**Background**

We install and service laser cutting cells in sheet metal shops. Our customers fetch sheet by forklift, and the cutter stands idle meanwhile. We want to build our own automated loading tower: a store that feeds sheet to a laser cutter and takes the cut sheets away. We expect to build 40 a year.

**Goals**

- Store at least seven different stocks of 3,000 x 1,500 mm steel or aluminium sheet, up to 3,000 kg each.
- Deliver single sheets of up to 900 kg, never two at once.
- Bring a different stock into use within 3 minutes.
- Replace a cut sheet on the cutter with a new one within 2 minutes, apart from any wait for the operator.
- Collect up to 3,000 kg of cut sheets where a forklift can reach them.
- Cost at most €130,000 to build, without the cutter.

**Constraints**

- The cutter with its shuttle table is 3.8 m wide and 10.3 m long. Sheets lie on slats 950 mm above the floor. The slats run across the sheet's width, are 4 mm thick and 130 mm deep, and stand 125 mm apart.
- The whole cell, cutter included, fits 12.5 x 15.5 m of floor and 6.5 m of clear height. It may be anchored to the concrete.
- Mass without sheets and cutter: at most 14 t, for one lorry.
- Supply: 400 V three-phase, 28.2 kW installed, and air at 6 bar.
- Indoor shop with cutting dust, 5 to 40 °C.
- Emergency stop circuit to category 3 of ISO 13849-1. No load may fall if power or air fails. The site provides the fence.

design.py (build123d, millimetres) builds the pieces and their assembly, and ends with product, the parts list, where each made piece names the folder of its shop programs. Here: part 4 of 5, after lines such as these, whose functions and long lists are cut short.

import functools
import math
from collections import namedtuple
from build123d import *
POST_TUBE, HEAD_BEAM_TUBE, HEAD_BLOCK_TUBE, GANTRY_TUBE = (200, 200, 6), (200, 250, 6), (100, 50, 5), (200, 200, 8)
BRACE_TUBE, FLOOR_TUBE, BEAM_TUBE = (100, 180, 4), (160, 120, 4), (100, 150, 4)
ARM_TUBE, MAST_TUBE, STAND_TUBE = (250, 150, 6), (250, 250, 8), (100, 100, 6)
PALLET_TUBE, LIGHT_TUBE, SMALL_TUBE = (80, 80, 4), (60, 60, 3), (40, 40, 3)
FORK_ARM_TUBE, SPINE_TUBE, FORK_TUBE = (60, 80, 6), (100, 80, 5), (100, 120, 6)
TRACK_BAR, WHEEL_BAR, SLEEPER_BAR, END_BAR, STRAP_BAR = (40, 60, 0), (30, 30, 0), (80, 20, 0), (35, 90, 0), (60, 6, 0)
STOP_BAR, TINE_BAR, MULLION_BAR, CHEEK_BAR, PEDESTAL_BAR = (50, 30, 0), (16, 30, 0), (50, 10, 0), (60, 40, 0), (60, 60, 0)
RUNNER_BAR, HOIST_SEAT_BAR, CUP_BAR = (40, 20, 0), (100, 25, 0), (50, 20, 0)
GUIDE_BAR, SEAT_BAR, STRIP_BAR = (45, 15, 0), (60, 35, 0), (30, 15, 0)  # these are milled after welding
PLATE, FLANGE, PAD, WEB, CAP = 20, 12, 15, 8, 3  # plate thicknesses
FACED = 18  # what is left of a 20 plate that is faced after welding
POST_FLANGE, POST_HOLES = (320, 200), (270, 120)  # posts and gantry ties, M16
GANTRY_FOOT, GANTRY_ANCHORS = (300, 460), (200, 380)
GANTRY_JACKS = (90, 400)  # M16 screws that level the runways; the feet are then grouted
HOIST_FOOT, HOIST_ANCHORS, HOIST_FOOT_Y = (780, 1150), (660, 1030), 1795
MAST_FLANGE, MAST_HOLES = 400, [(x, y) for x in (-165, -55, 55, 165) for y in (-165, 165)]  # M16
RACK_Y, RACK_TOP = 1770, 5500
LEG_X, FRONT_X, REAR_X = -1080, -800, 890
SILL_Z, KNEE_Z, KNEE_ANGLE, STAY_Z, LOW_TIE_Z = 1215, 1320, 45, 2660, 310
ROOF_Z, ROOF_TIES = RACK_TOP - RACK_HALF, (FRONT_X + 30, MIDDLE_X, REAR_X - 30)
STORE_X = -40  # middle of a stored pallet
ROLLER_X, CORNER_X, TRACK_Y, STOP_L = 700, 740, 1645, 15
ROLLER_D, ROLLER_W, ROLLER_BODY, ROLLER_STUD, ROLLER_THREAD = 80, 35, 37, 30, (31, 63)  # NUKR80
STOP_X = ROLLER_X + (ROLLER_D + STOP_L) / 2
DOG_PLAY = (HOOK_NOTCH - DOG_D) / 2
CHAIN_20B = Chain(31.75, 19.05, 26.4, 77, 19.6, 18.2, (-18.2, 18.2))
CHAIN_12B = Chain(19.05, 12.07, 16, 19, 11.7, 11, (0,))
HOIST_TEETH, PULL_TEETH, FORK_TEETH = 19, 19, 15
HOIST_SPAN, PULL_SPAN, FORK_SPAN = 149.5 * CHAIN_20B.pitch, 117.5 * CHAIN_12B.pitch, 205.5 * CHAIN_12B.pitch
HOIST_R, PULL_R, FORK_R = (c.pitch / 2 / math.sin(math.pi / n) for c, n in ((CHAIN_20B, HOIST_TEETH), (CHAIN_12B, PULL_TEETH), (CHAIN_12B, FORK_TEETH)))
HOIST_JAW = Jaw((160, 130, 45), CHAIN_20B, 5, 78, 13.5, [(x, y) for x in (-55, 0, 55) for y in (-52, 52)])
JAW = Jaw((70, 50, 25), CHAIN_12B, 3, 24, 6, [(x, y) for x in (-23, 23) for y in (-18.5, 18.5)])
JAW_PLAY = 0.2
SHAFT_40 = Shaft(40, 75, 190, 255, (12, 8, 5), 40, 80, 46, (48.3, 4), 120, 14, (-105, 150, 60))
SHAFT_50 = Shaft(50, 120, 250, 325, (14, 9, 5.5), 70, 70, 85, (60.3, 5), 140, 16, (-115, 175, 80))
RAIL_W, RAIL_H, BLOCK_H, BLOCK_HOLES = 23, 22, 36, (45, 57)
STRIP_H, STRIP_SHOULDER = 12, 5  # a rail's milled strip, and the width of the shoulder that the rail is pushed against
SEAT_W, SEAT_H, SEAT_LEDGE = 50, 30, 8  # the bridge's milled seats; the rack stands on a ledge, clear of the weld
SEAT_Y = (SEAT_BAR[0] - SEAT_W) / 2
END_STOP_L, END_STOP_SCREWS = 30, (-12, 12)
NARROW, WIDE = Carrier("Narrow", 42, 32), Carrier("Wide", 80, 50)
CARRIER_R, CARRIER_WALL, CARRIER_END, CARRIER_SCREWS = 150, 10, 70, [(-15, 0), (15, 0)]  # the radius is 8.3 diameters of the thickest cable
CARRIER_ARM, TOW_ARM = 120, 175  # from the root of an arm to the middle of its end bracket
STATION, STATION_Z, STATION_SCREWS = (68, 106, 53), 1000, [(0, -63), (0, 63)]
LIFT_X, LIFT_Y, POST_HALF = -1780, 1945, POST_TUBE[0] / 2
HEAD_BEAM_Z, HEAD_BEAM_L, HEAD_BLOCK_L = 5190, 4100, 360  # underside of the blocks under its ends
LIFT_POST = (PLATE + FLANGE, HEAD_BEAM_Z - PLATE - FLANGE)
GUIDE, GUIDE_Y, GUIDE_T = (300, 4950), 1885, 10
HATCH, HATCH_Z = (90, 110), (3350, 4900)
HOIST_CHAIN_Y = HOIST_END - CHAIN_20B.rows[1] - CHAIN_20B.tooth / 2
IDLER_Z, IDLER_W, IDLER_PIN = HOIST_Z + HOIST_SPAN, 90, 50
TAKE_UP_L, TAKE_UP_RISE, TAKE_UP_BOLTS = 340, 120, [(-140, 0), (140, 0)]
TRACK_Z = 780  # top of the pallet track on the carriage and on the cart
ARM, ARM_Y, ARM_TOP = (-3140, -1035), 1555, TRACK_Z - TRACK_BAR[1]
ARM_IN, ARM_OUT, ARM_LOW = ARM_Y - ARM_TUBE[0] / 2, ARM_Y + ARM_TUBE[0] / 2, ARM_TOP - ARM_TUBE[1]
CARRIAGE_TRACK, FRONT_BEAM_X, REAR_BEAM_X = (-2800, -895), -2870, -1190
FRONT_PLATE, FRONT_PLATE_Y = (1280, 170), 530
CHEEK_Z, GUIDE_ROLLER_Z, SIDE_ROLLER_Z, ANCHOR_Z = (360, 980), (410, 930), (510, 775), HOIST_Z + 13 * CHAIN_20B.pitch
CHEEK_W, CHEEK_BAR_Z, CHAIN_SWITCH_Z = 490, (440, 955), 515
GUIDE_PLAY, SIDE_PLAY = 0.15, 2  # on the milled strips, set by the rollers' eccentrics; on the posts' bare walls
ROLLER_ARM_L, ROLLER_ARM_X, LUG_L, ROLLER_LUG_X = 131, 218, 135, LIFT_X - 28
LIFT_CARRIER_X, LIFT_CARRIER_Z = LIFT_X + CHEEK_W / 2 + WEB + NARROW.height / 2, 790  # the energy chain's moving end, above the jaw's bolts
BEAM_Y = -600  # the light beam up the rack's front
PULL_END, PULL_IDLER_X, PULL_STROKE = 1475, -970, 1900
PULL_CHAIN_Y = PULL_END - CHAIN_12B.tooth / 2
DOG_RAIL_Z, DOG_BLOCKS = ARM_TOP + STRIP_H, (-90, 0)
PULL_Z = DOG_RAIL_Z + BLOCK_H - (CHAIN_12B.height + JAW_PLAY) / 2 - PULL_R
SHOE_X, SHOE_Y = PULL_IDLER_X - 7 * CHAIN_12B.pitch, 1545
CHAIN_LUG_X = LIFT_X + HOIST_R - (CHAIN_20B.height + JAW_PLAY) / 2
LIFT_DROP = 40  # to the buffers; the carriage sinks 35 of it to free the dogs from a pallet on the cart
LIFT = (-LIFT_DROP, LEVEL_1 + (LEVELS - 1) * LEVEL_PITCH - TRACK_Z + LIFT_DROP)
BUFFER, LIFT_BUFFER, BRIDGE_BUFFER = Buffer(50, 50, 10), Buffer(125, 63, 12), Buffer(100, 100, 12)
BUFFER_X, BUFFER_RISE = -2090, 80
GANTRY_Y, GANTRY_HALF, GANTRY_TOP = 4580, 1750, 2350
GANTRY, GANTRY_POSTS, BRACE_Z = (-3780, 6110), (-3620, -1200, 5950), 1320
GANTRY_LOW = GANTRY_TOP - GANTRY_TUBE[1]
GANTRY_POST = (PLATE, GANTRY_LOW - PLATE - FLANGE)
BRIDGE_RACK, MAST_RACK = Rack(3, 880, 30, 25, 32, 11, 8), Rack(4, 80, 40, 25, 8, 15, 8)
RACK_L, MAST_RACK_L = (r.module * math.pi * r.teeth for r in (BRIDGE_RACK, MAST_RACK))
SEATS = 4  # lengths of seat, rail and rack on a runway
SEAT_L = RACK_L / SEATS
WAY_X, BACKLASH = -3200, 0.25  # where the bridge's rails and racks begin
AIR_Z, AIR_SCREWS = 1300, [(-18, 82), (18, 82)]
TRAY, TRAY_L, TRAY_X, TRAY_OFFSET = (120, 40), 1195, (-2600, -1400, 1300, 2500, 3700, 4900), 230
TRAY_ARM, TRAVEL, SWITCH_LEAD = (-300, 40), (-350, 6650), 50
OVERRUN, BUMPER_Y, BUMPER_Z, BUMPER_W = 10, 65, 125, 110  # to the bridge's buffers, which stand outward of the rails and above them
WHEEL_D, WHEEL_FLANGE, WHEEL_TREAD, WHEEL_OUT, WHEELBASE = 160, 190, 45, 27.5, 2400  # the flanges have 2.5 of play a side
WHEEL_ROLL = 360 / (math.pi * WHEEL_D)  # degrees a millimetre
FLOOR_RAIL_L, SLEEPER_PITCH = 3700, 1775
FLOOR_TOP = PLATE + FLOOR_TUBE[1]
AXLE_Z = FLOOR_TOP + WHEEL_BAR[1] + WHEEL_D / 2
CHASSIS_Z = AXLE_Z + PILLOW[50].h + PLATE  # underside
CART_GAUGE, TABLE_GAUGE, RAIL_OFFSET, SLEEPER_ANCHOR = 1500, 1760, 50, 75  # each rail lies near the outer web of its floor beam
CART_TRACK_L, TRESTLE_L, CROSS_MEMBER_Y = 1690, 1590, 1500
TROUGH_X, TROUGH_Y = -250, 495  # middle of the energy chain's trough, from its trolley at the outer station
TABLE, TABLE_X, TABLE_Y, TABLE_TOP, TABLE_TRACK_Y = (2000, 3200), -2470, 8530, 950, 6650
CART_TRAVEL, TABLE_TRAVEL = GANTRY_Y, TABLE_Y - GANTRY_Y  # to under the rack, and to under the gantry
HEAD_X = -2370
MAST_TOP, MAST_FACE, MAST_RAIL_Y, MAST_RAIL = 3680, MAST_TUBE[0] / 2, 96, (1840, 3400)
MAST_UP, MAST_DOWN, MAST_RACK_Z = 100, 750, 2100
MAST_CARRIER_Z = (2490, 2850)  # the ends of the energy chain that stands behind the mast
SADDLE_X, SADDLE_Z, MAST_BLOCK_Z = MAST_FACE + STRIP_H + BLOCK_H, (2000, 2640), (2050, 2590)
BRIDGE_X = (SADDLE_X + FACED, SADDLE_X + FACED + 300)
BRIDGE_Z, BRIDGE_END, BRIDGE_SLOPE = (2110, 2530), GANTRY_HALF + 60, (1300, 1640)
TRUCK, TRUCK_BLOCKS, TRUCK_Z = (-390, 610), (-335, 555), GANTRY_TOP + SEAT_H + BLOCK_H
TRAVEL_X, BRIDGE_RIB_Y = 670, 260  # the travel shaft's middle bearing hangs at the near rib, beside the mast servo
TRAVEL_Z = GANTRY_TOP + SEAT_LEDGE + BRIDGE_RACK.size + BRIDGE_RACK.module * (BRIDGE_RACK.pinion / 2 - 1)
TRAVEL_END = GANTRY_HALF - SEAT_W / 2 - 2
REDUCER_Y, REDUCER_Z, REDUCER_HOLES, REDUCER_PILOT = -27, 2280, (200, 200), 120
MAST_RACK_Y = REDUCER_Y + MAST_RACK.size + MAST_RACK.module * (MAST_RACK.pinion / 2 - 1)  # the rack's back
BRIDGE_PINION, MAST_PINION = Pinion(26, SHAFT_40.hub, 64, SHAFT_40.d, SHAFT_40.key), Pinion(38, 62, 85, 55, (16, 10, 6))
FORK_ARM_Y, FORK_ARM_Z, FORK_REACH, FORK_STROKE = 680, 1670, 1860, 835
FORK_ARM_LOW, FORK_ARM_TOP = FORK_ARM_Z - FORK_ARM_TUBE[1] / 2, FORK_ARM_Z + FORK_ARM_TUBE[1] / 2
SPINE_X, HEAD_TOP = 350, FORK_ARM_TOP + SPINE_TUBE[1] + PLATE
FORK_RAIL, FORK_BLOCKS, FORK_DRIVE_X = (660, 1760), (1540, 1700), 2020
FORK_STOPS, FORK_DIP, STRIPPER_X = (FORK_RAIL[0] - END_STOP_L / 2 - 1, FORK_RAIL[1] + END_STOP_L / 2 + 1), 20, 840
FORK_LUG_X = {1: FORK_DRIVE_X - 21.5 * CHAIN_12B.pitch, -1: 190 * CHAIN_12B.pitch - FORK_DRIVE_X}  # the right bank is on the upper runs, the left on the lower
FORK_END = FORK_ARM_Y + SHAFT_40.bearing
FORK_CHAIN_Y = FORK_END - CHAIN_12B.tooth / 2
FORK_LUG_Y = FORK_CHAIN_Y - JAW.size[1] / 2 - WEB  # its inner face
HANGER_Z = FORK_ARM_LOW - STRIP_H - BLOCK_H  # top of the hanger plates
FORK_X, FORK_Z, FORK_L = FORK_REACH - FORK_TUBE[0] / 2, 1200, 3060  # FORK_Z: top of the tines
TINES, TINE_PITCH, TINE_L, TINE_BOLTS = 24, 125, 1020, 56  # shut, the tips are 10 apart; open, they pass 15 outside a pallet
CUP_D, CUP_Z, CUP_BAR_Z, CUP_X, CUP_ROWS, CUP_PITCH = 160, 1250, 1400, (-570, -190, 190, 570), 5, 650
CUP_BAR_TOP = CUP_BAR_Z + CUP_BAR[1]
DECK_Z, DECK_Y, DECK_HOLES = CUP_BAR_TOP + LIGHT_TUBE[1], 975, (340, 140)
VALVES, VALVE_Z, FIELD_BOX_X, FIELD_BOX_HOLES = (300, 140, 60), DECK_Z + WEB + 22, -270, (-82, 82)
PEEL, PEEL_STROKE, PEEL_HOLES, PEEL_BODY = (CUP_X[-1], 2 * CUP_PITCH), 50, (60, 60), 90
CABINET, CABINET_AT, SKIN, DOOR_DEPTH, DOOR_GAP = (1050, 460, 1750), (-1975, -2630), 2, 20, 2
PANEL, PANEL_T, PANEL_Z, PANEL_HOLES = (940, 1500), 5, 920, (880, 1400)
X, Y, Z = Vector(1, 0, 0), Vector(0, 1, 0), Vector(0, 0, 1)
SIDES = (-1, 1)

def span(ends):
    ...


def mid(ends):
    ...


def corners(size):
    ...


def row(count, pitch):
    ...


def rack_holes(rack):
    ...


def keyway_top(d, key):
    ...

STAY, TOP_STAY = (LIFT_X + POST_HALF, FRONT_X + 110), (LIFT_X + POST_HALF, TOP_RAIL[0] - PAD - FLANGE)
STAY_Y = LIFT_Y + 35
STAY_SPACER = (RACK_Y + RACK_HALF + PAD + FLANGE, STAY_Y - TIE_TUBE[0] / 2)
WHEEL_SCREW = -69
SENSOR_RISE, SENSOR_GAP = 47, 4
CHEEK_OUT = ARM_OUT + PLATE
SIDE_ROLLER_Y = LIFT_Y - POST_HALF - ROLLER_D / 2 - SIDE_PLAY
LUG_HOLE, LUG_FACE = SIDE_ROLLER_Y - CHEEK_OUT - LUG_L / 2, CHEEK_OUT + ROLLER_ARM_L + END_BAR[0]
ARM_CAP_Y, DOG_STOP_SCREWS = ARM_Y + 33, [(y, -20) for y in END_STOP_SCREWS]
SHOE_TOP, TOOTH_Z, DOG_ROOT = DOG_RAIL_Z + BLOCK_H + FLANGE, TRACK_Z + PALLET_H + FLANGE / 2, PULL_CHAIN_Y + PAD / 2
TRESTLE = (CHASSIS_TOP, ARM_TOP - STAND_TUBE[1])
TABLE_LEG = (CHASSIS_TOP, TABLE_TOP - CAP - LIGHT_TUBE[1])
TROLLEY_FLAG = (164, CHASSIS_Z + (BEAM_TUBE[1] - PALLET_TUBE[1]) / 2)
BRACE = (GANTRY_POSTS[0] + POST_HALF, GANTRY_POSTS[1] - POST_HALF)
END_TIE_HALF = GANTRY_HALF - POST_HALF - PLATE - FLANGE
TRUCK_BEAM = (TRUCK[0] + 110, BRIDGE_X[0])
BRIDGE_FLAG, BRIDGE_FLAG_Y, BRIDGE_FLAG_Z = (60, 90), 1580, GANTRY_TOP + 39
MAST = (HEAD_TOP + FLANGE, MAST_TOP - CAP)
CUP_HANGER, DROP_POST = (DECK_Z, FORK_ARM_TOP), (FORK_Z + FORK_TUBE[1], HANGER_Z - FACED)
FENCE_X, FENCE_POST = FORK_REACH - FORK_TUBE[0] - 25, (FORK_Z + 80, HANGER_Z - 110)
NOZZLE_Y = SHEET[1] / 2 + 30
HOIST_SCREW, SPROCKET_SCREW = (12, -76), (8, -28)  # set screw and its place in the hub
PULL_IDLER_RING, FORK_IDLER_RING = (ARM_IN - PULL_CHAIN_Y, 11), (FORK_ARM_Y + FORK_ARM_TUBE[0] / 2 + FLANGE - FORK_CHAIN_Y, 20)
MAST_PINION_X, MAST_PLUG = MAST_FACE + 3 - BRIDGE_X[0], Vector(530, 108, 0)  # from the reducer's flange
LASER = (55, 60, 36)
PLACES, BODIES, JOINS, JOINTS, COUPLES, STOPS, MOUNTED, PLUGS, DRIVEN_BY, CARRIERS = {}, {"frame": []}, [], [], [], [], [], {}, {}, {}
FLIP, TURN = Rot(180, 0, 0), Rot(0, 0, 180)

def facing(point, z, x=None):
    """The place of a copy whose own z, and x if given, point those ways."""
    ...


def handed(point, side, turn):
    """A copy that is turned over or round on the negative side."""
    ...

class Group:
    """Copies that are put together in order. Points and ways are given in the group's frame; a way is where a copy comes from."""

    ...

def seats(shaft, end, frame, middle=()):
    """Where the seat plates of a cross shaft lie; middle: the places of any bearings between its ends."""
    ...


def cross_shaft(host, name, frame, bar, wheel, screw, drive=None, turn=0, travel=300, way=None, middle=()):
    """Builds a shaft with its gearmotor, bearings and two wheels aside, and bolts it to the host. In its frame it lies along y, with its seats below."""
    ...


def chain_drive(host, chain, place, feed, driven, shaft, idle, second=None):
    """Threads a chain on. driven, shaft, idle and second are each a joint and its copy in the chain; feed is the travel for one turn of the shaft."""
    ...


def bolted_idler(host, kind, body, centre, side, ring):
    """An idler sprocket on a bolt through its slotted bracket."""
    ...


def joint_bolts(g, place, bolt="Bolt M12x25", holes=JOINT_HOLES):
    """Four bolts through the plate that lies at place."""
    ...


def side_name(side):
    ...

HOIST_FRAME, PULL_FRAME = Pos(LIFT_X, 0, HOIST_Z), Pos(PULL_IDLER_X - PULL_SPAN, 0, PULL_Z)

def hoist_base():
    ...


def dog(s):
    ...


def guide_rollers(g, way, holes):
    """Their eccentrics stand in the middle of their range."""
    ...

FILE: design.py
def carriage():
    g, arm_z = Group("carriage", "carriage"), ARM_TOP - ARM_TUBE[1] / 2
    reach = POST_HALF + GUIDE_T + GUIDE_PLAY + ROLLER_D / 2
    guides = [(a, z) for a in SIDES for z in GUIDE_ROLLER_Z]
    rails = {s: Pos(mid(ARM), s * SHOE_Y, DOG_RAIL_Z) for s in SIDES}
    g.weld("Carriage rear beam", Z, [(REAR_BEAM_X, 0, arm_z)])
    g.arms = g.weld("Carriage arm", Z, [handed((mid(ARM), s * ARM_Y, arm_z), s, TURN) for s in SIDES])
    g.weld("Carriage front beam", -Z, [(FRONT_BEAM_X, 0, ARM_LOW - BEAM_TUBE[1] / 2)])
    g.weld("Front plate", -X, [(FRONT_BEAM_X - (BEAM_TUBE[0] + CAP) / 2, FRONT_PLATE_Y, ARM_LOW - BEAM_TUBE[1] / 2)])
    g.tracks = g.weld("Carriage track", Z, [(mid(CARRIAGE_TRACK), s * TRACK_Y, TRACK_Z - TRACK_BAR[1] / 2) for s in SIDES])
    g.weld("Roller stop", Z, [(STORE_X - PULL_STROKE - STOP_X, s * TRACK_Y, TRACK_Z + TRACK_BAR[1] / 2) for s in SIDES])
    g.weld("Bearing seat", -X, seats(SHAFT_40, PULL_END, PULL_FRAME))
    g.weld("Idler bracket", X, [(PULL_IDLER_X, s * (ARM_IN - FLANGE / 2), PULL_Z) for s in SIDES])
    home = g.bracket((SHOE_X + 26, FLANGE + WEB / 2 - ARM_IN, ARM_TOP - 19), Z, Y)
    for s in SIDES:
        g.weld("Beam cap", Y * s, [facing((FRONT_BEAM_X, s * (ARM_OUT - 15 + CAP / 2), ARM_LOW - BEAM_TUBE[1] / 2), Y, X)])
        for e, end in zip(SIDES, ARM):
            g.weld("Arm cap", X * e, [handed((end + e * FLANGE / 2, s * ARM_CAP_Y, arm_z), s, TURN)])
        g.weld("Carriage cheek", Y * s, [(LIFT_X, s * (ARM_OUT + PLATE / 2), mid(CHEEK_Z))])
        g.weld("Cheek bar", Y * -s, [(LIFT_X, s * (ARM_OUT - CHEEK_BAR[0] / 2), z) for z in CHEEK_BAR_Z])
        g.strip("Dog strip", rails[s])
        g.weld("Chain lug", Y * s, [handed((CHAIN_LUG_X - PLATE / 2, s * CHEEK_OUT, ANCHOR_Z), s, TURN)])
        g.lugs = g.weld("Roller lug", Y * s, [facing((ROLLER_LUG_X, s * (CHEEK_OUT + LUG_L / 2), z), Z, Y * s) for z in SIDE_ROLLER_Z])
        g.weld("Roller arm", Y * s, [(LIFT_X + a * ROLLER_ARM_X, s * (CHEEK_OUT + ROLLER_ARM_L / 2), z) for a, z in guides])
        g.weld("Cheek rib", Y * s, [handed((LIFT_X + a * ROLLER_ARM_X, s * CHEEK_OUT, ANCHOR_Z), s, TURN) for a in SIDES])
        g.weld("Roller lug", Y * s, [facing((LIFT_X + a * (reach + LUG_HOLE), s * (LUG_FACE - END_BAR[0] / 2), z), Z, X * -a) for a, z in guides])
    g.carrier("lift", NARROW, facing((LIFT_CARRIER_X - NARROW.height / 2, -ARM_OUT - CARRIER_ARM, LIFT_CARRIER_Z), X, -Z), "Carrier arm")
    for s in SIDES:
        # The switch sees the chain's long strand for as long as it is taut and whole
        hole = facing((LIFT_X - HOIST_R, s * (ARM_OUT + WEB / 2), CHAIN_SWITCH_Z), Y * -s, X)
        g.sensor(f"{side_name(s)} chain", hole, HOIST_CHAIN_Y - CHAIN_20B.width / 2 - SENSOR_GAP - SIDE_PLAY - abs(hole.position.Y))
        guide_rollers(g, Y * s, [(LIFT_X + a * reach, s * LUG_FACE, z) for a, z in guides])
        guide_rollers(g, X, [(ROLLER_LUG_X + END_BAR[0] / 2, s * SIDE_ROLLER_Y, z) for z in SIDE_ROLLER_Z])
    sprockets = cross_shaft(g, "extractor shaft", PULL_FRAME, "Extractor shaft", "Extractor sprocket", SPROCKET_SCREW, "Extractor")
    for s, wheel in zip(SIDES[::-1], sprockets[::-1]):
        shoe, name = dog(s), f"{side_name(s)} extractor idler"
        g.rail("Dog rail", rails[s])
        g.put("Guide block", X, [(SHOE_X + x, s * SHOE_Y, DOG_RAIL_Z) for x in DOG_BLOCKS], 350, shoe.body)
        for e, end in zip(SIDES, ARM):
            g.put("Dog stop", X * e, [(end + e * (FLANGE + WEB / 2), s * SHOE_Y, ARM_TOP)])
            g.screw("Screw M8x20", X * e, [(end + e * (FLANGE + WEB), s * SHOE_Y + y, ARM_TOP + z) for y, z in DOG_STOP_SCREWS])
        jaw = g.put("Chain jaw", Z, [Pos(SHOE_X, s * PULL_CHAIN_Y, DOG_RAIL_Z + BLOCK_H) * FLIP], 60, shoe.body)[0]
        idle = bolted_idler(g, "Extractor", name, (PULL_IDLER_X, s * PULL_CHAIN_Y, PULL_Z), s, PULL_IDLER_RING)
        driven, second = (("extractor", jaw), None) if s > 0 else (None, ("near dog", jaw))
        chain_drive(g, "Extractor chain", PULL_FRAME * Pos(0, s * PULL_CHAIN_Y, 0), -PULL_TEETH * CHAIN_12B.pitch, driven, ("extractor shaft", wheel), (name, idle), second)
        g.add(shoe, Z, 100)
        g.screw("Screw M8x25", Z, [(SHOE_X + at + x, s * SHOE_Y + y, SHOE_TOP) for at in DOG_BLOCKS for x, y in corners(BLOCK_HOLES)], shoe.body)
        g.screw("Screw M6x25", Z, [(SHOE_X + x, s * PULL_CHAIN_Y + y, SHOE_TOP) for x, y in JAW.holes], shoe.body)
        g.slide("extractor" if s > 0 else "near dog", "carriage", shoe.body, (SHOE_X, s * SHOE_Y, DOG_RAIL_Z + RAIL_H), -X, (-DOG_PLAY, PULL_STROKE))
    g.sensor("dog home", home, home.position.Y + PULL_CHAIN_Y - JAW.size[1] / 2 - SENSOR_GAP)
    return g


def lift_post(s):
    g, y = Group(f"{side_name(s)} lift post"), s * LIFT_Y
    g.weld("Lift post", Z, [handed((LIFT_X, y, mid(LIFT_POST)), -s, TURN)])
    for way, z in zip(SIDES, LIFT_POST):
        g.weld("Post flange", Z * way, [(LIFT_X, y, z + way * FLANGE / 2)])
        for at in row(2, span(GUIDE) / 2):
            g.weld("Guide strip", X * way, [facing((LIFT_X + way * (POST_HALF + GUIDE_BAR[1] / 2), s * GUIDE_Y, mid(GUIDE) + at), X * way, Z)])
    stay = g.weld("Stay", Y * s, [(mid(STAY), s * STAY_Y, STAY_Z)])
    g.cap("Stay cap", stay, X, [1])
    g.weld("Stay spacer", Y * -s, [(FRONT_X, s * mid(STAY_SPACER), STAY_Z)])
    g.plate = facing((FRONT_X, s * (STAY_SPACER[0] - FLANGE / 2), STAY_Z), Y * s, Z)
    g.weld("Joint plate", Y * -s, [g.plate])
    stop = Vector(ROLLER_LUG_X, y - s * POST_HALF, SIDE_ROLLER_Z[1] + END_BAR[1] / 2 + LIFT[1] + BUFFER.h)
    g.weld("Buffer bracket", Y * -s, [facing(stop + Z * (PLATE / 2), Z, Y * -s)])
    if s < 0:
        g.carrier("lift", NARROW, facing((LIFT_CARRIER_X + 2 * CARRIER_R + NARROW.height / 2, -ARM_OUT - CARRIER_ARM, STAY_Z), -X, -Z), "Carrier arm")
        # The switches see the ends of the guide rollers
        levels = {"lift home": GUIDE_ROLLER_Z[0] - ROLLER_D / 2, "lift top": GUIDE_ROLLER_Z[1] + ROLLER_D / 2 + LIFT[1] - LIFT_DROP / 2}
        for name, hole in {name: g.bracket((LIFT_X + POST_HALF, y - WEB / 2, z), X, -Y) for name, z in levels.items()}.items():
            g.sensor(name, hole, -hole.position.Y - LUG_FACE - ROLLER_BODY - SENSOR_GAP - SIDE_PLAY / 2)
    g.buffers = g.screw("Buffer", -Z, [stop - Y * (s * BUFFER_RISE)])
    g.put("Post hatch", Y * s, [(LIFT_X, y + s * (POST_HALF + CAP / 2), z) for z in HATCH_Z])
    g.screw("Screw M5x8", Y * s, [(LIFT_X, y + s * (POST_HALF + CAP), z + a * 42) for z in HATCH_Z for a in SIDES])
    return g


def head_beam():
    g, z = Group("head beam"), HEAD_BEAM_Z + HEAD_BLOCK_TUBE[1] + HEAD_BEAM_TUBE[1] / 2
    g.weld("Head beam", Z, [(LIFT_X, 0, z)])
    blocks = [Vector(LIFT_X, s * (HEAD_BEAM_L - HEAD_BLOCK_L) / 2, HEAD_BEAM_Z + HEAD_BLOCK_TUBE[1] / 2) for s in SIDES]
    for x in row(2, HEAD_BLOCK_TUBE[0]):
        g.weld("Head block", -Z, [at + X * x for at in blocks])
    for e in SIDES:
        g.weld("Head block cap", Y * e, [facing(at + Y * (e * (HEAD_BLOCK_L + CAP) / 2), Y, X) for at in blocks])
    g.weld("Post pad", -Z, [(LIFT_X, s * LIFT_Y, HEAD_BEAM_Z - PLATE / 2) for s in SIDES])
    g.weld("Top stay", Z, [(mid(TOP_STAY), s * RACK_Y, ROOF_Z - 10) for s in SIDES])
    g.plates, g.idlers = [facing((TOP_STAY[1] + FLANGE / 2, s * RACK_Y, ROOF_Z), -X, Y) for s in SIDES], []
    g.weld("Joint plate", X, g.plates)
    g.weld("Tension pad", -Z, [(LIFT_X, s * HOIST_CHAIN_Y, HEAD_BEAM_Z - PLATE / 2) for s in SIDES])
    for s in SIDES:
        g.weld("Head beam cap", Y * s, [facing((LIFT_X, s * (HEAD_BEAM_L + CAP) / 2, z), Y, X)])
    for s in SIDES:
        name, centre = f"{side_name(s)} hoist idler", Vector(LIFT_X, s * HOIST_CHAIN_Y, IDLER_Z)
        clevis, face, top = Group(f"{side_name(s)} clevis"), centre - Y * (s * (IDLER_W / 2 + FLANGE)), centre + Z * TAKE_UP_RISE
        clevis.weld("Tension plate", Z, [top + Z * (PLATE / 2)])
        clevis.weld("Idler cheek", -Z, [centre + Y * (a * (IDLER_W + FLANGE) / 2) for a in SIDES])
        g.idlers.append(clevis.unit({"Hoist idler": name, "Hoist idler ring": None}, -Z, [Pos(centre) * Rot(0, 90, 0)], 200)[0])
        clevis.put("Idler pin", Y * -s, [facing(face, Y * s, X)])
        clevis.screw("Screw M8x20", Y * -s, [face + Vector(a * 37, -s * 10, 0) for a in SIDES])
        clevis.screw("Bolt M20x100", -Z, [top + Vector(at) for at in TAKE_UP_BOLTS])
        clevis.put("Nut M20", Z, [top + Vector(*at, PLATE) for at in TAKE_UP_BOLTS], 100)  # locked once the chain is tensioned
        g.add(clevis, -Z, 60)
        g.hinge(name, "frame", centre, Y)
    return g


def elevator(site):
    base = hoist_base()
    site.add(base, -X, 1200)
    site.anchor([(LIFT_X + x, s * HOIST_FOOT_Y + y) for s in SIDES for x, y in corners(HOIST_ANCHORS)])
    sprockets = cross_shaft(site, "hoist shaft", HOIST_FRAME, "Hoist shaft", "Hoist sprocket", HOIST_SCREW, "Hoist", -90, 800, middle=[0])
    car, beam = carriage(), head_beam()
    site.add(car, Z, 700)
    for s in SIDES:
        post = lift_post(s)
        site.add(post, Y * s, 180)
        joint_bolts(site, Pos(LIFT_X, s * LIFT_Y, PLATE + FLANGE / 2), "Bolt M16x30", POST_HOLES)
        joint_bolts(site, post.plate)
    site.add(beam, Z, 700)
    for s, wheel, idle, stay in zip(SIDES, sprockets, beam.idlers, beam.plates):
        joint_bolts(site, Pos(LIFT_X, s * LIFT_Y, LIFT_POST[1] + FLANGE / 2) * FLIP, "Bolt M16x30", POST_HOLES)
        joint_bolts(site, stay)
        place = facing((CHAIN_LUG_X, s * HOIST_CHAIN_Y, ANCHOR_Z), X, Z)
        jaw, loop = site.copy("Hoist jaw", place, "carriage"), HOIST_FRAME * Pos(0, s * HOIST_CHAIN_Y, 0) * Rot(0, -90, 0)
        chain_drive(site, "Hoist chain", loop, -HOIST_TEETH * CHAIN_20B.pitch, ("lift", jaw), ("hoist shaft", wheel), (f"{side_name(s)} hoist idler", idle))
        site.step([jaw], X)
        site.put("Bolt M12x60", X, [place * Pos(x, y, HOIST_JAW.size[2]) for x, y in HOIST_JAW.holes], 200, "carriage")  # from beyond the cheek's rib
    site.slide("lift", "frame", "carriage", (LIFT_X, 0, ANCHOR_Z), Z, LIFT)
    STOPS.extend({"joint": "lift", "at": at, "between": pair} for at, pair in zip(LIFT, ([car.arms[1], base.buffers[1]], [car.lugs[1], post.buffers[0]])))


# ---------------------------------------------------------------- cart and output table
def flag_x(gauge):
    return RAIL_OFFSET + FLOOR_TUBE[0] / 2 + SENSOR_RISE - gauge / 2


def floor_track(site, name, x, y, gauge, trough):
    g = Group(f"{name} track", frame=Pos(x, y, 0))
    dock, buffer_x = (CART_TRAVEL + WHEELBASE + WHEEL_D) / 2 + BUFFER.h, gauge / 2 + 10  # at both its stations the cart creeps up against the buffers
    MOUNTED.extend(g.weld(f"{name.title()} sleeper", Z, [(0, at, PLATE / 2) for at in row(5, SLEEPER_PITCH)]))
    for e in SIDES:
        g.weld("Floor beam", Z, [(s * (gauge / 2 - RAIL_OFFSET), e * FLOOR_RAIL_L / 2, PLATE + FLOOR_TUBE[1] / 2) for s in SIDES])
    for e in SIDES:
        rails = g.weld("Floor rail", Z, [(s * gauge / 2, e * (FLOOR_RAIL_L - 100) / 2, FLOOR_TOP + WHEEL_BAR[1] / 2) for s in SIDES])
    g.weld("Rail end bracket", Z, [facing((s * buffer_x, e * (dock + PLATE / 2), FLOOR_TOP), Y, Z) for s in SIDES for e in SIDES])
    for at in row(2, TRAY_L):
        g.weld("Cable tray", Z, [(TROUGH_X, trough - y + at, PLATE)])
    g.carrier(name, NARROW, facing((TROUGH_X, trough - y - TRAY_L - CARRIER_END / 2, PLATE + SKIN), Z, Y))
    if name == "cart":  # its beam runs up 12 before the pallets, so one that stands out breaks it before a dog can strike its hook
        g.laser("pallet beam", (RAIL_OFFSET - (gauge + FLOOR_TUBE[0]) / 2, BEAM_Y - (WEB + LASER[2]) / 2 - y, FLOOR_TOP - 40), -X)
    stations = {f"{name} in place": GANTRY_Y, **({"cart at rack": 0} if name == "cart" else {})}
    holes = {station: g.bracket((flag_x(gauge) - SENSOR_RISE, at - y, FLOOR_TOP - 30), X, -Z) for station, at in stations.items()}
    for e in SIDES:
        g.screw("Buffer", Y * -e, [(s * buffer_x, e * dock, FLOOR_TOP + BUFFER_RISE) for s in SIDES])
    for station, hole in holes.items():
        g.sensor(station, hole, TROLLEY_FLAG[0] - SENSOR_GAP - hole.position.Z)
    site.add(g, Z, 400)
    site.anchor([(x + s * (gauge / 2 + SLEEPER_ANCHOR), y + at) for s in SIDES for at in row(5, SLEEPER_PITCH)])
    return rails[1]

def trolley(site, name, x, y, gauge, travel, track_y):
    rail = floor_track(site, name, x, track_y, gauge, y + TROUGH_Y)
    g, kind, end = Group(name, name, Pos(x, y, 0)), name.title(), gauge / 2 + WHEEL_OUT
    beam_x, z = end - SHAFT_50.bearing, CHASSIS_Z + BEAM_TUBE[1] / 2
    axles = {e: facing((0, e * WHEELBASE / 2, AXLE_Z), -Z, Y * -e) for e in SIDES}
    beams = g.weld(f"{kind} beam", Z, [(-beam_x, 0, z)])
    g.weld(f"{kind} cross member", Z, [(0, at, z) for at in row(3, CROSS_MEMBER_Y)], 150)
    beams = beams + g.weld(f"{kind} beam", X, [(beam_x, 0, z)])
    g.cap("Beam cap" if name == "cart" else "Table beam cap", beams, Y)
    g.weld("Axle seat", -Z, [seat for axle in axles.values() for seat in seats(SHAFT_50, end, axle)])
    g.weld("Trolley flag", -Z, [(flag_x(gauge), 0, mid(TROLLEY_FLAG))])
    if name == "cart":
        g.weld("Trestle post", Z, [(s * beam_x, e * TRACK_Y, mid(TRESTLE)) for s in SIDES for e in SIDES])
        trestles = g.weld("Trestle beam", Z, [(0, e * TRACK_Y, ARM_TOP - STAND_TUBE[1] / 2) for e in SIDES])
        g.cap("Stand cap", trestles, X)
        g.weld("Cart track", Z, [(0, e * TRACK_Y, TRACK_Z - TRACK_BAR[1] / 2) for e in SIDES])
        g.weld("Roller stop", Z, [(STOP_X, e * TRACK_Y, TRACK_Z + TRACK_BAR[1] / 2) for e in SIDES])
    else:
        rows, top = row(6, 620), TABLE_TOP - CAP - LIGHT_TUBE[1] / 2
        g.weld("Table leg", Z, [(s * beam_x, at, mid(TABLE_LEG)) for s in SIDES for at in rows])
        g.weld("Table bearer", Z, [(0, at, top) for at in rows])
        rims = g.weld("Table edge", Z, [(s * (TABLE[0] - LIGHT_TUBE[0]) / 2, 0, top) for s in SIDES])
        g.cap("Table edge cap", rims, Y)
        g.weld("Table deck", Z, [(0, 0, TABLE_TOP - CAP / 2)])
    g.carrier(name, NARROW, facing((TROUGH_X, CROSS_MEMBER_Y, z - PALLET_TUBE[1] / 2 - WEB), -Z, Y))
    for e, axle in axles.items():
        shaft = f"{name} {'drive' if e < 0 else 'idle'} axle"
        wheels = cross_shaft(g, shaft, axle, f"{kind} axle", "Rail wheel", (8, WHEEL_SCREW), "Axle" if e < 0 else None)
        if e < 0:
            COUPLES.append({"follows": shaft, "drive": name, "ratio": WHEEL_ROLL, "between": [wheels[1], rail], "friction": True})
    site.add(g, Z, 400)
    g.slide(name, "frame", name, (0, 0, AXLE_Z), -Y, (0, travel), lifts_off=True)


# ---------------------------------------------------------------- gantry
def gantry_posts(name, xs, y):
    g = Group(name)
    if len(xs) > 1:
        g.weld("Gantry brace", Z, [(mid(BRACE), y, BRACE_Z)])
    g.weld("Gantry post", Y, [(x, y, mid(GANTRY_POST)) for x in xs])
    MOUNTED.extend(g.weld("Gantry foot", -Z, [(x, y, PLATE / 2) for x in xs]))
    g.weld("Post flange", Z, [(x, y, GANTRY_POST[1] + FLANGE / 2) for x in xs])
    for s in SIDES:
        g.weld("Foot gusset", Y * s, [handed((x, y + s * POST_HALF, PLATE), s, TURN) for x in xs], 150)
    g.screw("Bolt M16x30", Z, [(x + a, y + b, 30) for x in xs for a, b in corners(GANTRY_JACKS)])
    if name == "far portal":
        back = facing((xs[1], y + POST_HALF + WEB, AIR_Z), Z, Y)
        g.weld("Air pad", Y, [back * Pos(-WEB / 2, 0, 0)])
        g.earth("gantry earth", (xs[1] + 70, y - 135, PLATE), Z, X)
        g.put("Air unit", Y, [back])
        g.screw("Screw M5x8", Y, [(back * Pos(CAP, *hole)).position for hole in AIR_SCREWS])
        PLUGS["air unit"] = ("frame", (back * Pos(42, -40, 0)).position, X)
        PLUGS["air inlet"] = ("frame", (back * Pos(42, 40, 0)).position, -X)
        for station, x in zip(("table station", "cart station"), xs):  # one on each side of the table's gate
            place = facing((x, y + POST_HALF + WEB, STATION_Z), Y, -X)
            g.weld("Station pad", Y, [place * Pos(0, 0, -WEB / 2)])
            g.step([g.copy("Station button", place * Pos(0, 22, STATION[2])), g.copy("Stop station", place)], Y)
            g.screw("Screw M5x8", Y, [(place * Pos(*hole, CAP)).position for hole in STATION_SCREWS])
            PLUGS[station] = ("frame", (place * Pos(0, STATION[1] / 2, STATION[2] / 2)).position, Z)
    return g


def runway(s):
    """A gantry beam with its rails, rack and buffers."""
    g, inward, z = Group(f"{side_name(s)} runway", frame=Pos(0, GANTRY_Y + s * GANTRY_HALF, 0)), Y * -s, GANTRY_TOP - POST_HALF
    stops = {e: HEAD_X + travel + truck + e * (OVERRUN + BRIDGE_BUFFER.h) for e, travel, truck in zip(SIDES, TRAVEL, TRUCK)}  # the buffers' backs
    lengths = [WAY_X + (k + 0.5) * SEAT_L for k in range(SEATS)]
    for e in SIDES:
        g.weld("Gantry beam", Z, [(mid(GANTRY) + e * span(GANTRY) / 4, 0, z)])
    for e, end in zip(SIDES, GANTRY):
        g.weld("Gantry cap", X * e, [facing((end + e * CAP / 2, 0, z), X, Y)])
    for x in lengths:
        g.weld("Rail seat", Z, [handed((x, -s * SEAT_Y, GANTRY_TOP + SEAT_BAR[1] / 2), s, TURN)])
    g.weld("Post pad", -Z, [(x, 0, GANTRY_LOW - PLATE / 2) for x in GANTRY_POSTS])
    g.weld("Post pad", inward, [facing((x, -s * (POST_HALF + PLATE / 2), z), inward, X) for x in GANTRY_POSTS[::2]])
    g.weld("Bumper bracket", Z, [handed((x + e * PLATE / 2, s * BUMPER_Y, GANTRY_TOP + BUMPER_Z), s, TURN) for e, x in stops.items()])
    g.weld("Bumper gusset", Z, [handed((x + e * PLATE, s * (BUMPER_Y - 15), GANTRY_TOP), e, TURN) for e, x in stops.items()])
    if s > 0:
        arms = g.weld("Tray arm", -Z, [(x + e * 400, mid(TRAY_ARM), GANTRY_LOW - SMALL_TUBE[1] / 2) for x in TRAY_X for e in SIDES])
        g.cap("Tray arm cap", arms, Y)
        g.weld("Cable tray", inward, [Pos(x, -TRAY_OFFSET, GANTRY_LOW) * Rot(0, 0, 90) for x in TRAY_X])
        g.carrier("travel", WIDE, Pos(TRAY_X[2] - (TRAY_L + CARRIER_END) / 2, -TRAY_OFFSET, GANTRY_LOW + SKIN))
        flag = HEAD_X + BRIDGE_X[0]
        stations = {"bridge home": flag + TRAVEL[0] - BRIDGE_FLAG[0] + SWITCH_LEAD, "cutter zone": 660, "bridge end": flag + TRAVEL[1] - SWITCH_LEAD}
        for name, hole in {name: g.bracket((x, -POST_HALF, GANTRY_TOP - 25), inward, -Z) for name, x in stations.items()}.items():
            g.sensor(name, hole, BRIDGE_FLAG_Z - SENSOR_GAP - hole.position.Z)
    for x in lengths:
        g.rail("Bridge rail", Pos(x, 0, GANTRY_TOP + SEAT_H), inward)
        if x == lengths[0]:
            g.put("Guide block", X, [(HEAD_X + at, 0, GANTRY_TOP + SEAT_H) for at in TRUCK_BLOCKS], SEAT_L, "bridge")
    x, side, ledge = WAY_X + RACK_L / 2, SEAT_W / 2 + BRIDGE_RACK.size, GANTRY_TOP + SEAT_LEDGE
    g.racks = g.put("Travel rack", inward, [handed((x, -s * (side - BRIDGE_RACK.size / 2), ledge), s, TURN)])
    g.screw("Screw M8x30", inward, [(x + at, -s * (side - 9), ledge + BRIDGE_RACK.hole_z) for at in rack_holes(BRIDGE_RACK)])
    for e, x in stops.items():  # with a buffer squeezed by 70, the blocks are still 23 inside their rail and the pinions 64 inside their rack
        g.put("Bridge buffer", X * -e, [facing((x, s * BUMPER_Y, GANTRY_TOP + BUMPER_Z), X * -e)], 25)
    return g


def gantry(site):
    for s in SIDES:
        y = GANTRY_Y + s * GANTRY_HALF
        site.add(gantry_posts(f"{side_name(s)} portal", GANTRY_POSTS[:2], y), Z, 400)
        site.add(gantry_posts(f"{side_name(s)} end post", GANTRY_POSTS[2:], y), Z, 400)
        site.anchor([(at + x, y + b) for at in GANTRY_POSTS for x, b in corners(GANTRY_ANCHORS)])
        beam = runway(s)
        site.add(beam, Z, 300)
        for x in GANTRY_POSTS:
            joint_bolts(site, Pos(x, y, GANTRY_POST[1] + FLANGE / 2) * FLIP, "Bolt M16x30", POST_HOLES)
    for k, x in enumerate(GANTRY_POSTS[::2]):
        g, z = Group(f"gantry tie {k + 1}"), GANTRY_TOP - POST_HALF
        g.weld("Gantry tie", Z, [(x, GANTRY_Y, z)])
        plates = [facing((x, GANTRY_Y + s * (END_TIE_HALF + FLANGE / 2), z), Y * -s, X) for s in SIDES]
        for s, place in zip(SIDES, plates):
            g.weld("Post flange", Y * s, [place])
        site.add(g, Z, 300)
        for place in plates:
            joint_bolts(site, place, "Bolt M16x30", POST_HOLES)
    return beam.racks[0]


# ---------------------------------------------------------------- bridge, mast and head
LOADER = Pos(HEAD_X, GANTRY_Y, 0)
TRAVEL_FRAME, FORK_FRAME = Pos(TRAVEL_X, 0, TRAVEL_Z) * FLIP, Pos(FORK_DRIVE_X, 0, FORK_ARM_Z) * TURN


def bridge(rack_copy):
    g, x = Group("bridge", "bridge", LOADER), mid(BRIDGE_X)
    g.weld("Bridge web", X, [(BRIDGE_X[0] + WEB / 2, 0, REDUCER_Z)])
    g.weld("Bridge rib", X, [(x, s * y, mid(BRIDGE_Z)) for s in SIDES for y in (BRIDGE_RIB_Y, BRIDGE_SLOPE[0] - 20)])
    g.weld("Bridge end", X, [(x, s * (BRIDGE_END - 10), (TRUCK_Z + FACED + BRIDGE_Z[1]) / 2) for s in SIDES])
    g.weld("Bridge web", X, [(BRIDGE_X[1] - WEB / 2, 0, REDUCER_Z)])
    g.weld("Bridge top", Z, [(x, 0, BRIDGE_Z[1] + WEB / 2)])
    g.weld("Bridge bottom", -Z, [(x, 0, BRIDGE_Z[0] - WEB / 2)])
    g.weld("Truck plate", -Z, [(mid(TRUCK), s * GANTRY_HALF, TRUCK_Z + FACED / 2) for s in SIDES])
    g.weld("Truck beam", Z, [(mid(TRUCK_BEAM), s * GANTRY_HALF, TRUCK_Z + FACED + SPINE_TUBE[1] / 2) for s in SIDES], 120)
    nose, slope = Vector(TRUCK_BEAM[0], 0, TRUCK_Z + FACED) + (X + Z) * (SPINE_TUBE[1] / 2), (Z - X).normalized()
    g.weld("Truck cap", Z, [facing(nose + Y * (s * GANTRY_HALF) + slope * (CAP / 2), slope, Y) for s in SIDES])
    for e, end in zip(SIDES, TRUCK):
        g.weld("Striker", Z, [handed((end - e * PAD / 2, s * (GANTRY_HALF + BUMPER_Y), TRUCK_Z + FACED), s, TURN) for s in SIDES])
        g.weld("Striker gusset", Z, [handed((end - e * PAD, s * (GANTRY_HALF + BUMPER_Y - 15), TRUCK_Z + FACED), -e, TURN) for s in SIDES])
    g.weld("Bridge flag", -X, [(BRIDGE_X[0] - BRIDGE_FLAG[0] / 2, BRIDGE_FLAG_Y, BRIDGE_FLAG_Z + WEB / 2)])
    g.weld("Saddle", -X, [(BRIDGE_X[0] - PLATE / 2, 0, REDUCER_Z)])
    g.weld("Travel seat", X, seats(SHAFT_40, TRAVEL_END, TRAVEL_FRAME, [-BRIDGE_RIB_Y]))
    tow = (BRIDGE_X[1] + TOW_ARM, GANTRY_HALF - TRAY_OFFSET, GANTRY_LOW + SKIN + 2 * CARRIER_R + WIDE.height)
    g.carrier("travel", WIDE, facing(tow, -Z, X), "Tow arm")
    g.carrier("mast", NARROW, facing((BRIDGE_X[0] - CARRIER_ARM, MAST_FACE + WEB + 2 * CARRIER_R + NARROW.height, MAST_CARRIER_Z[0]), -Y, Z), "Carrier arm", FLIP)
    servo, roll = Group("mast servo", "mast pinion", LOADER * Pos(BRIDGE_X[0], REDUCER_Y, REDUCER_Z)), 360 / (math.pi * MAST_RACK.module * MAST_RACK.pinion)
    spin = Rot(-90 - (REDUCER_Z - MAST_RACK_Z) % (math.pi * MAST_RACK.module) * roll, 0, 0)
    DRIVEN_BY["mast pinion"] = servo.step([servo.copy("Mast servo", (0, 0, 0), "bridge"), servo.copy("Mast servo shaft", spin)], X)
    hub = spin * Pos(MAST_PINION_X, 0, 0) * Rot(0, 0, 90)
    wheel = servo.put("Mast pinion", -X, [hub])[0]
    servo.put("Set screw M8x12", Plane(hub).z_dir, [hub * Pos(0, -MAST_PINION.face - 6, keyway_top(MAST_PINION.bore, MAST_PINION.key) - 0.3 + 12)])
    servo.hinge("mast pinion", "bridge", (0, 0, 0), X)
    PLUGS["mast pinion"] = ("bridge", servo.point(MAST_PLUG), X)
    COUPLES.append({"follows": "mast pinion", "drive": "mast", "ratio": roll, "between": [wheel, "Mast rack-1"]})
    g.add(servo, X, 400)
    g.screw("Bolt M16x30", X, [(BRIDGE_X[0] + FLANGE, REDUCER_Y + y, REDUCER_Z + z) for y, z in corners(REDUCER_HOLES)])
    roll = 360 / (math.pi * BRIDGE_RACK.module * BRIDGE_RACK.pinion)
    turn = -((HEAD_X + TRAVEL_X - WAY_X) % (math.pi * BRIDGE_RACK.module)) * roll
    pinions = cross_shaft(g, "travel shaft", TRAVEL_FRAME, "Travel shaft", "Travel pinion", (8, -BRIDGE_PINION.face - 6), "Travel", turn, 450, X, middle=[-BRIDGE_RIB_Y])
    COUPLES.append({"follows": "travel shaft", "drive": "travel", "ratio": -roll, "between": [pinions[0], rack_copy]})  # both pinions drive
    return g


def mast():
    g = Group("mast", "head", LOADER)
    g.weld("Mast", Z, [(0, 0, mid(MAST))])
    g.weld("Mast cap", Z, [(0, 0, MAST_TOP - CAP / 2)])
    g.weld("Mast flange", -Z, [(0, 0, HEAD_TOP + FLANGE / 2)])
    g.weld("Mast stop", X, [(MAST_FACE, 0, SADDLE_Z[1] + MAST_DOWN + 5)])
    rails = [facing((MAST_FACE + STRIP_H, s * MAST_RAIL_Y, mid(MAST_RAIL)), X, -Z) for s in SIDES]
    for rail in rails:
        g.strip("Mast strip", rail)
    middle = MAST_RACK_Z + MAST_RACK_L / 2
    g.weld("End stop", X, [facing((MAST_FACE + STOP_BAR[1] / 2, MAST_RACK_Y - MAST_RACK.size / 2, middle + (MAST_RACK_L + END_STOP_L) / 2), X, Z)])
    g.carrier("mast", NARROW, facing((BRIDGE_X[0] - CARRIER_ARM, MAST_FACE + WEB, MAST_CARRIER_Z[1]), Y, Z))
    g.put("Mast rack", X, [facing((MAST_FACE + MAST_RACK.size / 2, MAST_RACK_Y, middle), -Y, Z)])
    g.screw("Screw M8x40", X, [(MAST_FACE + MAST_RACK.size - 9, MAST_RACK_Y - MAST_RACK.hole_z, middle + z) for z in rack_holes(MAST_RACK)])
    for rail in rails:
        g.rail("Mast rail", rail)
    g.put("Guide block", Z, [facing((MAST_FACE + STRIP_H, s * MAST_RAIL_Y, z), X, Z) for s in SIDES for z in MAST_BLOCK_Z], 1700, "bridge")
    return g


def fork(host, e):
    """The fork bank on side e of the head; in its own frame it lies on +x."""
    name, turn = "right fork" if e > 0 else "left fork", handed((0, 0, 0), e, TURN)
    g, shelf_z = Group(name, name, LOADER * turn), FORK_ARM_Z + e * FORK_R + (CHAIN_12B.height + JAW_PLAY) / 2
    beam = g.weld("Fork beam", Z, [(FORK_X, 0, FORK_Z + FORK_TUBE[1] / 2)])
    g.cap("Fork cap", beam, Y)
    g.weld("Drop post", Z, [(FORK_X, s * FORK_ARM_Y, mid(DROP_POST)) for s in SIDES])
    g.weld("Hanger plate", Z, [(FORK_X, s * FORK_ARM_Y, HANGER_Z - FACED / 2) for s in SIDES])
    g.weld("Hanger gusset", -X, [(FORK_X - SPINE_TUBE[0] / 2, s * FORK_ARM_Y, DROP_POST[1]) for s in SIDES])
    g.weld("Fence post", -X, [(FENCE_X, s * FORK_ARM_Y, mid(FENCE_POST)) for s in SIDES])
    g.weld("Fork lug", Z, [(FORK_LUG_X[e], s * (FORK_LUG_Y + WEB / 2), HANGER_Z) for s in SIDES])
    g.weld("Jaw shelf", -X, [handed((FORK_LUG_X[e], s * FORK_CHAIN_Y, shelf_z + FLANGE / 2), s, FLIP) for s in SIDES])
    host.add(g, -Z, 600)
    g = Group(name, name, g.frame)
    g.steps = host.steps
    g.screw("Screw M8x30", -Z, [(at + x, s * FORK_ARM_Y + y, DROP_POST[1]) for s in SIDES for at in FORK_BLOCKS for x, y in corners(BLOCK_HOLES)])
    jaws = g.put("Chain jaw", -X, [Pos(FORK_LUG_X[e], s * FORK_CHAIN_Y, shelf_z) * FLIP for s in SIDES], 100)
    g.screw("Screw M6x25", Z, [(FORK_LUG_X[e] + x, s * FORK_CHAIN_Y + y, shelf_z + FLANGE) for s in SIDES for x, y in JAW.holes])
    fence = Group(f"{name} fence", name, g.frame)
    bar = fence.weld("Fence bar", Z, [(FENCE_X, 0, FENCE_POST[0] - SMALL_TUBE[1] / 2)])
    fence.cap("Fence cap", bar, Y)
    g.add(fence, -Z, 100)
    g.put("Screw M8x16", -Z, [facing((FENCE_X, s * FORK_ARM_Y, FENCE_POST[0] - SMALL_TUBE[2]), -Z) for s in SIDES], 70)
    g.put("Tine", -Z, [(FORK_REACH - TINE_L / 2, y, FORK_Z - TINE_BAR[1] / 2) for y in row(TINES, TINE_PITCH)])
    g.screw("Screw M6x40", -Z, [(FORK_X + a * TINE_BOLTS / 2, y, FORK_Z - TINE_BAR[1]) for y in row(TINES, TINE_PITCH) for a in SIDES])
    g.slide("forks" if e > 0 else "left fork", "head", name, (mid(FORK_BLOCKS), 0, HANGER_Z), -X, (0, FORK_STROKE))
    return dict(zip(SIDES, jaws[::e]))


CUPS = [(x, y) for y in row(CUP_ROWS, CUP_PITCH) for x in CUP_X if (x, y) != PEEL]
# A smaller sheet lies against the datum pins at +x and +y. The two cups on that side are piped by rows, the others by columns,
# so that every cup off a 2500 x 1250 or 2000 x 1000 sheet can be shut off
COLUMNS = {CUP_X[0]: row(CUP_ROWS, CUP_PITCH), CUP_X[1]: row(CUP_ROWS, CUP_PITCH)[1:]}
ROW_CUPS = [(x, y) for x, y in CUPS if y not in COLUMNS.get(x, ())]


def head():
    g, spine_z, jaws = Group("head", "head", LOADER), FORK_ARM_TOP + SPINE_TUBE[1] / 2, {}
    g.weld("Head plate", Z, [(0, 0, HEAD_TOP - PLATE / 2)])
    g.weld("Head cross tube", -Z, [(0, s * 140, spine_z) for s in SIDES])
    spines = g.weld("Head spine", -Z, [(e * SPINE_X, 0, spine_z) for e in SIDES])
    g.cap("Spine cap", spines, Y)
    arms = g.weld("Head arm", -Z, [(0, s * FORK_ARM_Y, FORK_ARM_Z) for s in SIDES])
    g.cap("Head arm cap", arms, X, [-1])
    g.weld("Arm end plate", X, [((FORK_REACH + FORK_DRIVE_X - SHAFT_40.seat[1]) / 2, s * FORK_ARM_Y, FORK_ARM_Z - 12) for s in SIDES])
    g.weld("Bearing seat", X, seats(SHAFT_40, FORK_END, FORK_FRAME))
    g.weld("Idler bracket", -X, [Pos(FORK_DRIVE_X - FORK_SPAN, s * (FORK_ARM_Y + (FORK_ARM_TUBE[0] + FLANGE) / 2), FORK_ARM_Z) * TURN for s in SIDES])
    g.weld("Cup hanger", -Z, [(e * SPINE_X, s * 560, mid(CUP_HANGER)) for e in SIDES for s in SIDES])
    beams = g.weld("Cup beam", -Z, [(e * SPINE_X, 0, DECK_Z - LIGHT_TUBE[1] / 2) for e in SIDES])
    g.cap("Cup beam cap", beams, Y)
    g.weld("Cup bar", -Z, [(0, y, CUP_BAR_Z + CUP_BAR[1] / 2) for y in row(CUP_ROWS, CUP_PITCH)])
    g.weld("Stripper", -Z, [handed((e * STRIPPER_X, s * (CUP_PITCH - (CUP_BAR[0] + FLANGE) / 2), CUP_BAR_TOP), e, TURN) for e in SIDES for s in SIDES])
    stringers = g.weld("Cup stringer", Z, [(e * 480, 0, CUP_BAR_TOP + SMALL_TUBE[1] / 2) for e in SIDES])
    g.cap("Stringer cap", stringers, Y)
    g.weld("Head deck", Z, [(0, s * DECK_Y, DECK_Z + WEB / 2) for s in SIDES])
    g.weld("Peel plate", Z, [(*PEEL, CUP_BAR_TOP + FLANGE / 2)])
    holes = {name: g.bracket((at - FORK_LUG_X[-1], FORK_ARM_Y, FORK_ARM_TOP), Z, -Y) for name, at in (("forks open", 0), ("forks closed", FORK_STROKE))}
    stop_z = FORK_ARM_LOW - STOP_BAR[1] / 2
    g.weld("End stop", -Z, [(e * FORK_STOPS[1], s * FORK_ARM_Y, stop_z) for e in SIDES for s in SIDES])
    rails = {(e, s): Pos(e * mid(FORK_RAIL), s * FORK_ARM_Y, FORK_ARM_LOW - STRIP_H) * FLIP for e in SIDES for s in SIDES}
    for rail in rails.values():
        g.strip("Fork strip", rail)
    for e in SIDES:
        for s in SIDES:
            g.rail("Fork rail", rails[e, s])
        blocks = [Pos(e * x, s * FORK_ARM_Y, FORK_ARM_LOW - STRIP_H) * FLIP for s in SIDES for x in FORK_BLOCKS]
        g.put("Guide block", X * -e, blocks, span(FORK_RAIL), "right fork" if e > 0 else "left fork")
        g.put("Fork stop", -Z, [(e * FORK_STOPS[0], s * FORK_ARM_Y, stop_z) for s in SIDES])
        g.screw("Screw M6x40", -Z, [(e * FORK_STOPS[0], s * FORK_ARM_Y + y, FORK_ARM_LOW - STOP_BAR[1]) for s in SIDES for y in END_STOP_SCREWS])
        jaws[e] = fork(g, e)
    sprockets = cross_shaft(g, "fork shaft", FORK_FRAME, "Fork shaft", "Fork sprocket", SPROCKET_SCREW, "Fork")
    for s, wheel in zip(SIDES, sprockets[::-1]):
        name = f"{side_name(s)} fork idler"
        idle = bolted_idler(g, "Fork", name, (FORK_DRIVE_X - FORK_SPAN, s * FORK_CHAIN_Y, FORK_ARM_Z), s, FORK_IDLER_RING)
        chain_drive(g, "Fork chain", Pos(0, s * FORK_CHAIN_Y, 0) * FORK_FRAME, FORK_TEETH * CHAIN_12B.pitch,
                    ("forks", jaws[1][s]), ("fork shaft", wheel), (name, idle), ("left fork", jaws[-1][s]))
    for name, hole in holes.items():
        g.sensor(name, hole, FORK_LUG_Y - FORK_ARM_Y - SENSOR_GAP)

    g.unit({"Cup": None, "Cup stem": None}, -Z, [Pos(x, y, CUP_BAR_Z) * Rot(0, 0, 0 if (x, y) in ROW_CUPS else 90) for x, y in CUPS])
    g.put("Sheet gauge", -Z, [(0, PEEL[1], CUP_BAR_Z)])
    for x, y in CUPS + [(0, PEEL[1])]:
        g.put("Nut M20", Z, [(x, y, CUP_BAR_TOP)], 100)
    g.peel = g.unit({"Peel cylinder": None, "Peel rod": "peel cup"}, Z, [(*PEEL, CUP_BAR_TOP + FLANGE)])
    g.screw("Screw M8x100", Z, [(PEEL[0] + x, PEEL[1] + y, CUP_BAR_TOP + FLANGE + PEEL_BODY) for x, y in corners(PEEL_HOLES)])
    g.put("Peel cup", -Z, [(*PEEL, CUP_BAR_Z)], body="peel cup")
    g.slide("peel", "head", "peel cup", (*PEEL, CUP_BAR_TOP), Z, (0, PEEL_STROKE))
    g.put("Air nozzle", -Z, [(PEEL[0], NOZZLE_Y, CUP_BAR_TOP)])
    for s, name in zip(SIDES, ("Vacuum tank", "Vacuum unit")):
        g.put(name, Z, [(0, s * DECK_Y, DECK_Z + WEB)])
        g.screw("Screw M8x12", Z, [(x, s * DECK_Y + y, DECK_Z + WEB + CAP) for x, y in corners(DECK_HOLES)])
    g.put("Field box", Z, [(FIELD_BOX_X, DECK_Y, DECK_Z + WEB)])
    g.screw("Screw M5x8", Z, [(FIELD_BOX_X, DECK_Y + y, DECK_Z + WEB + CAP) for y in FIELD_BOX_HOLES])
    return g


def loader(site, rack_copy):
    site.add(bridge(rack_copy), Z, 600)
    g = Group("loader", "bridge", LOADER)
    g.steps = site.steps
    g.screw("Screw M8x30", Z, [(at + x, s * GANTRY_HALF + y, TRUCK_Z + FACED) for s in SIDES for at in TRUCK_BLOCKS for x, y in corners(BLOCK_HOLES)])
    g.add(mast(), -X, 300)
    g.screw("Screw M8x30", X, [(BRIDGE_X[0], s * MAST_RAIL_Y + y, at + z) for s in SIDES for at in MAST_BLOCK_Z for z, y in corners(BLOCK_HOLES)])
    g.add(head(), -Z, 150)
    g.screw("Bolt M16x30", Z, [(x, y, MAST[0]) for x, y in MAST_HOLES], "head")
    g.slide("travel", "frame", "bridge", (mid(TRUCK_BLOCKS), 0, TRUCK_Z), X, TRAVEL)
    g.slide("mast", "bridge", "head", (SADDLE_X, 0, REDUCER_Z), Z, (-MAST_DOWN, MAST_UP), after={"cart": CART_TRAVEL})  # the work needs 400 down; the full stroke needs the cart away


# ---------------------------------------------------------------- cabinet and cutter
PANEL_Y = CABINET[1] / 2 - SKIN - FLANGE - PANEL_T  # front of the mounting plate
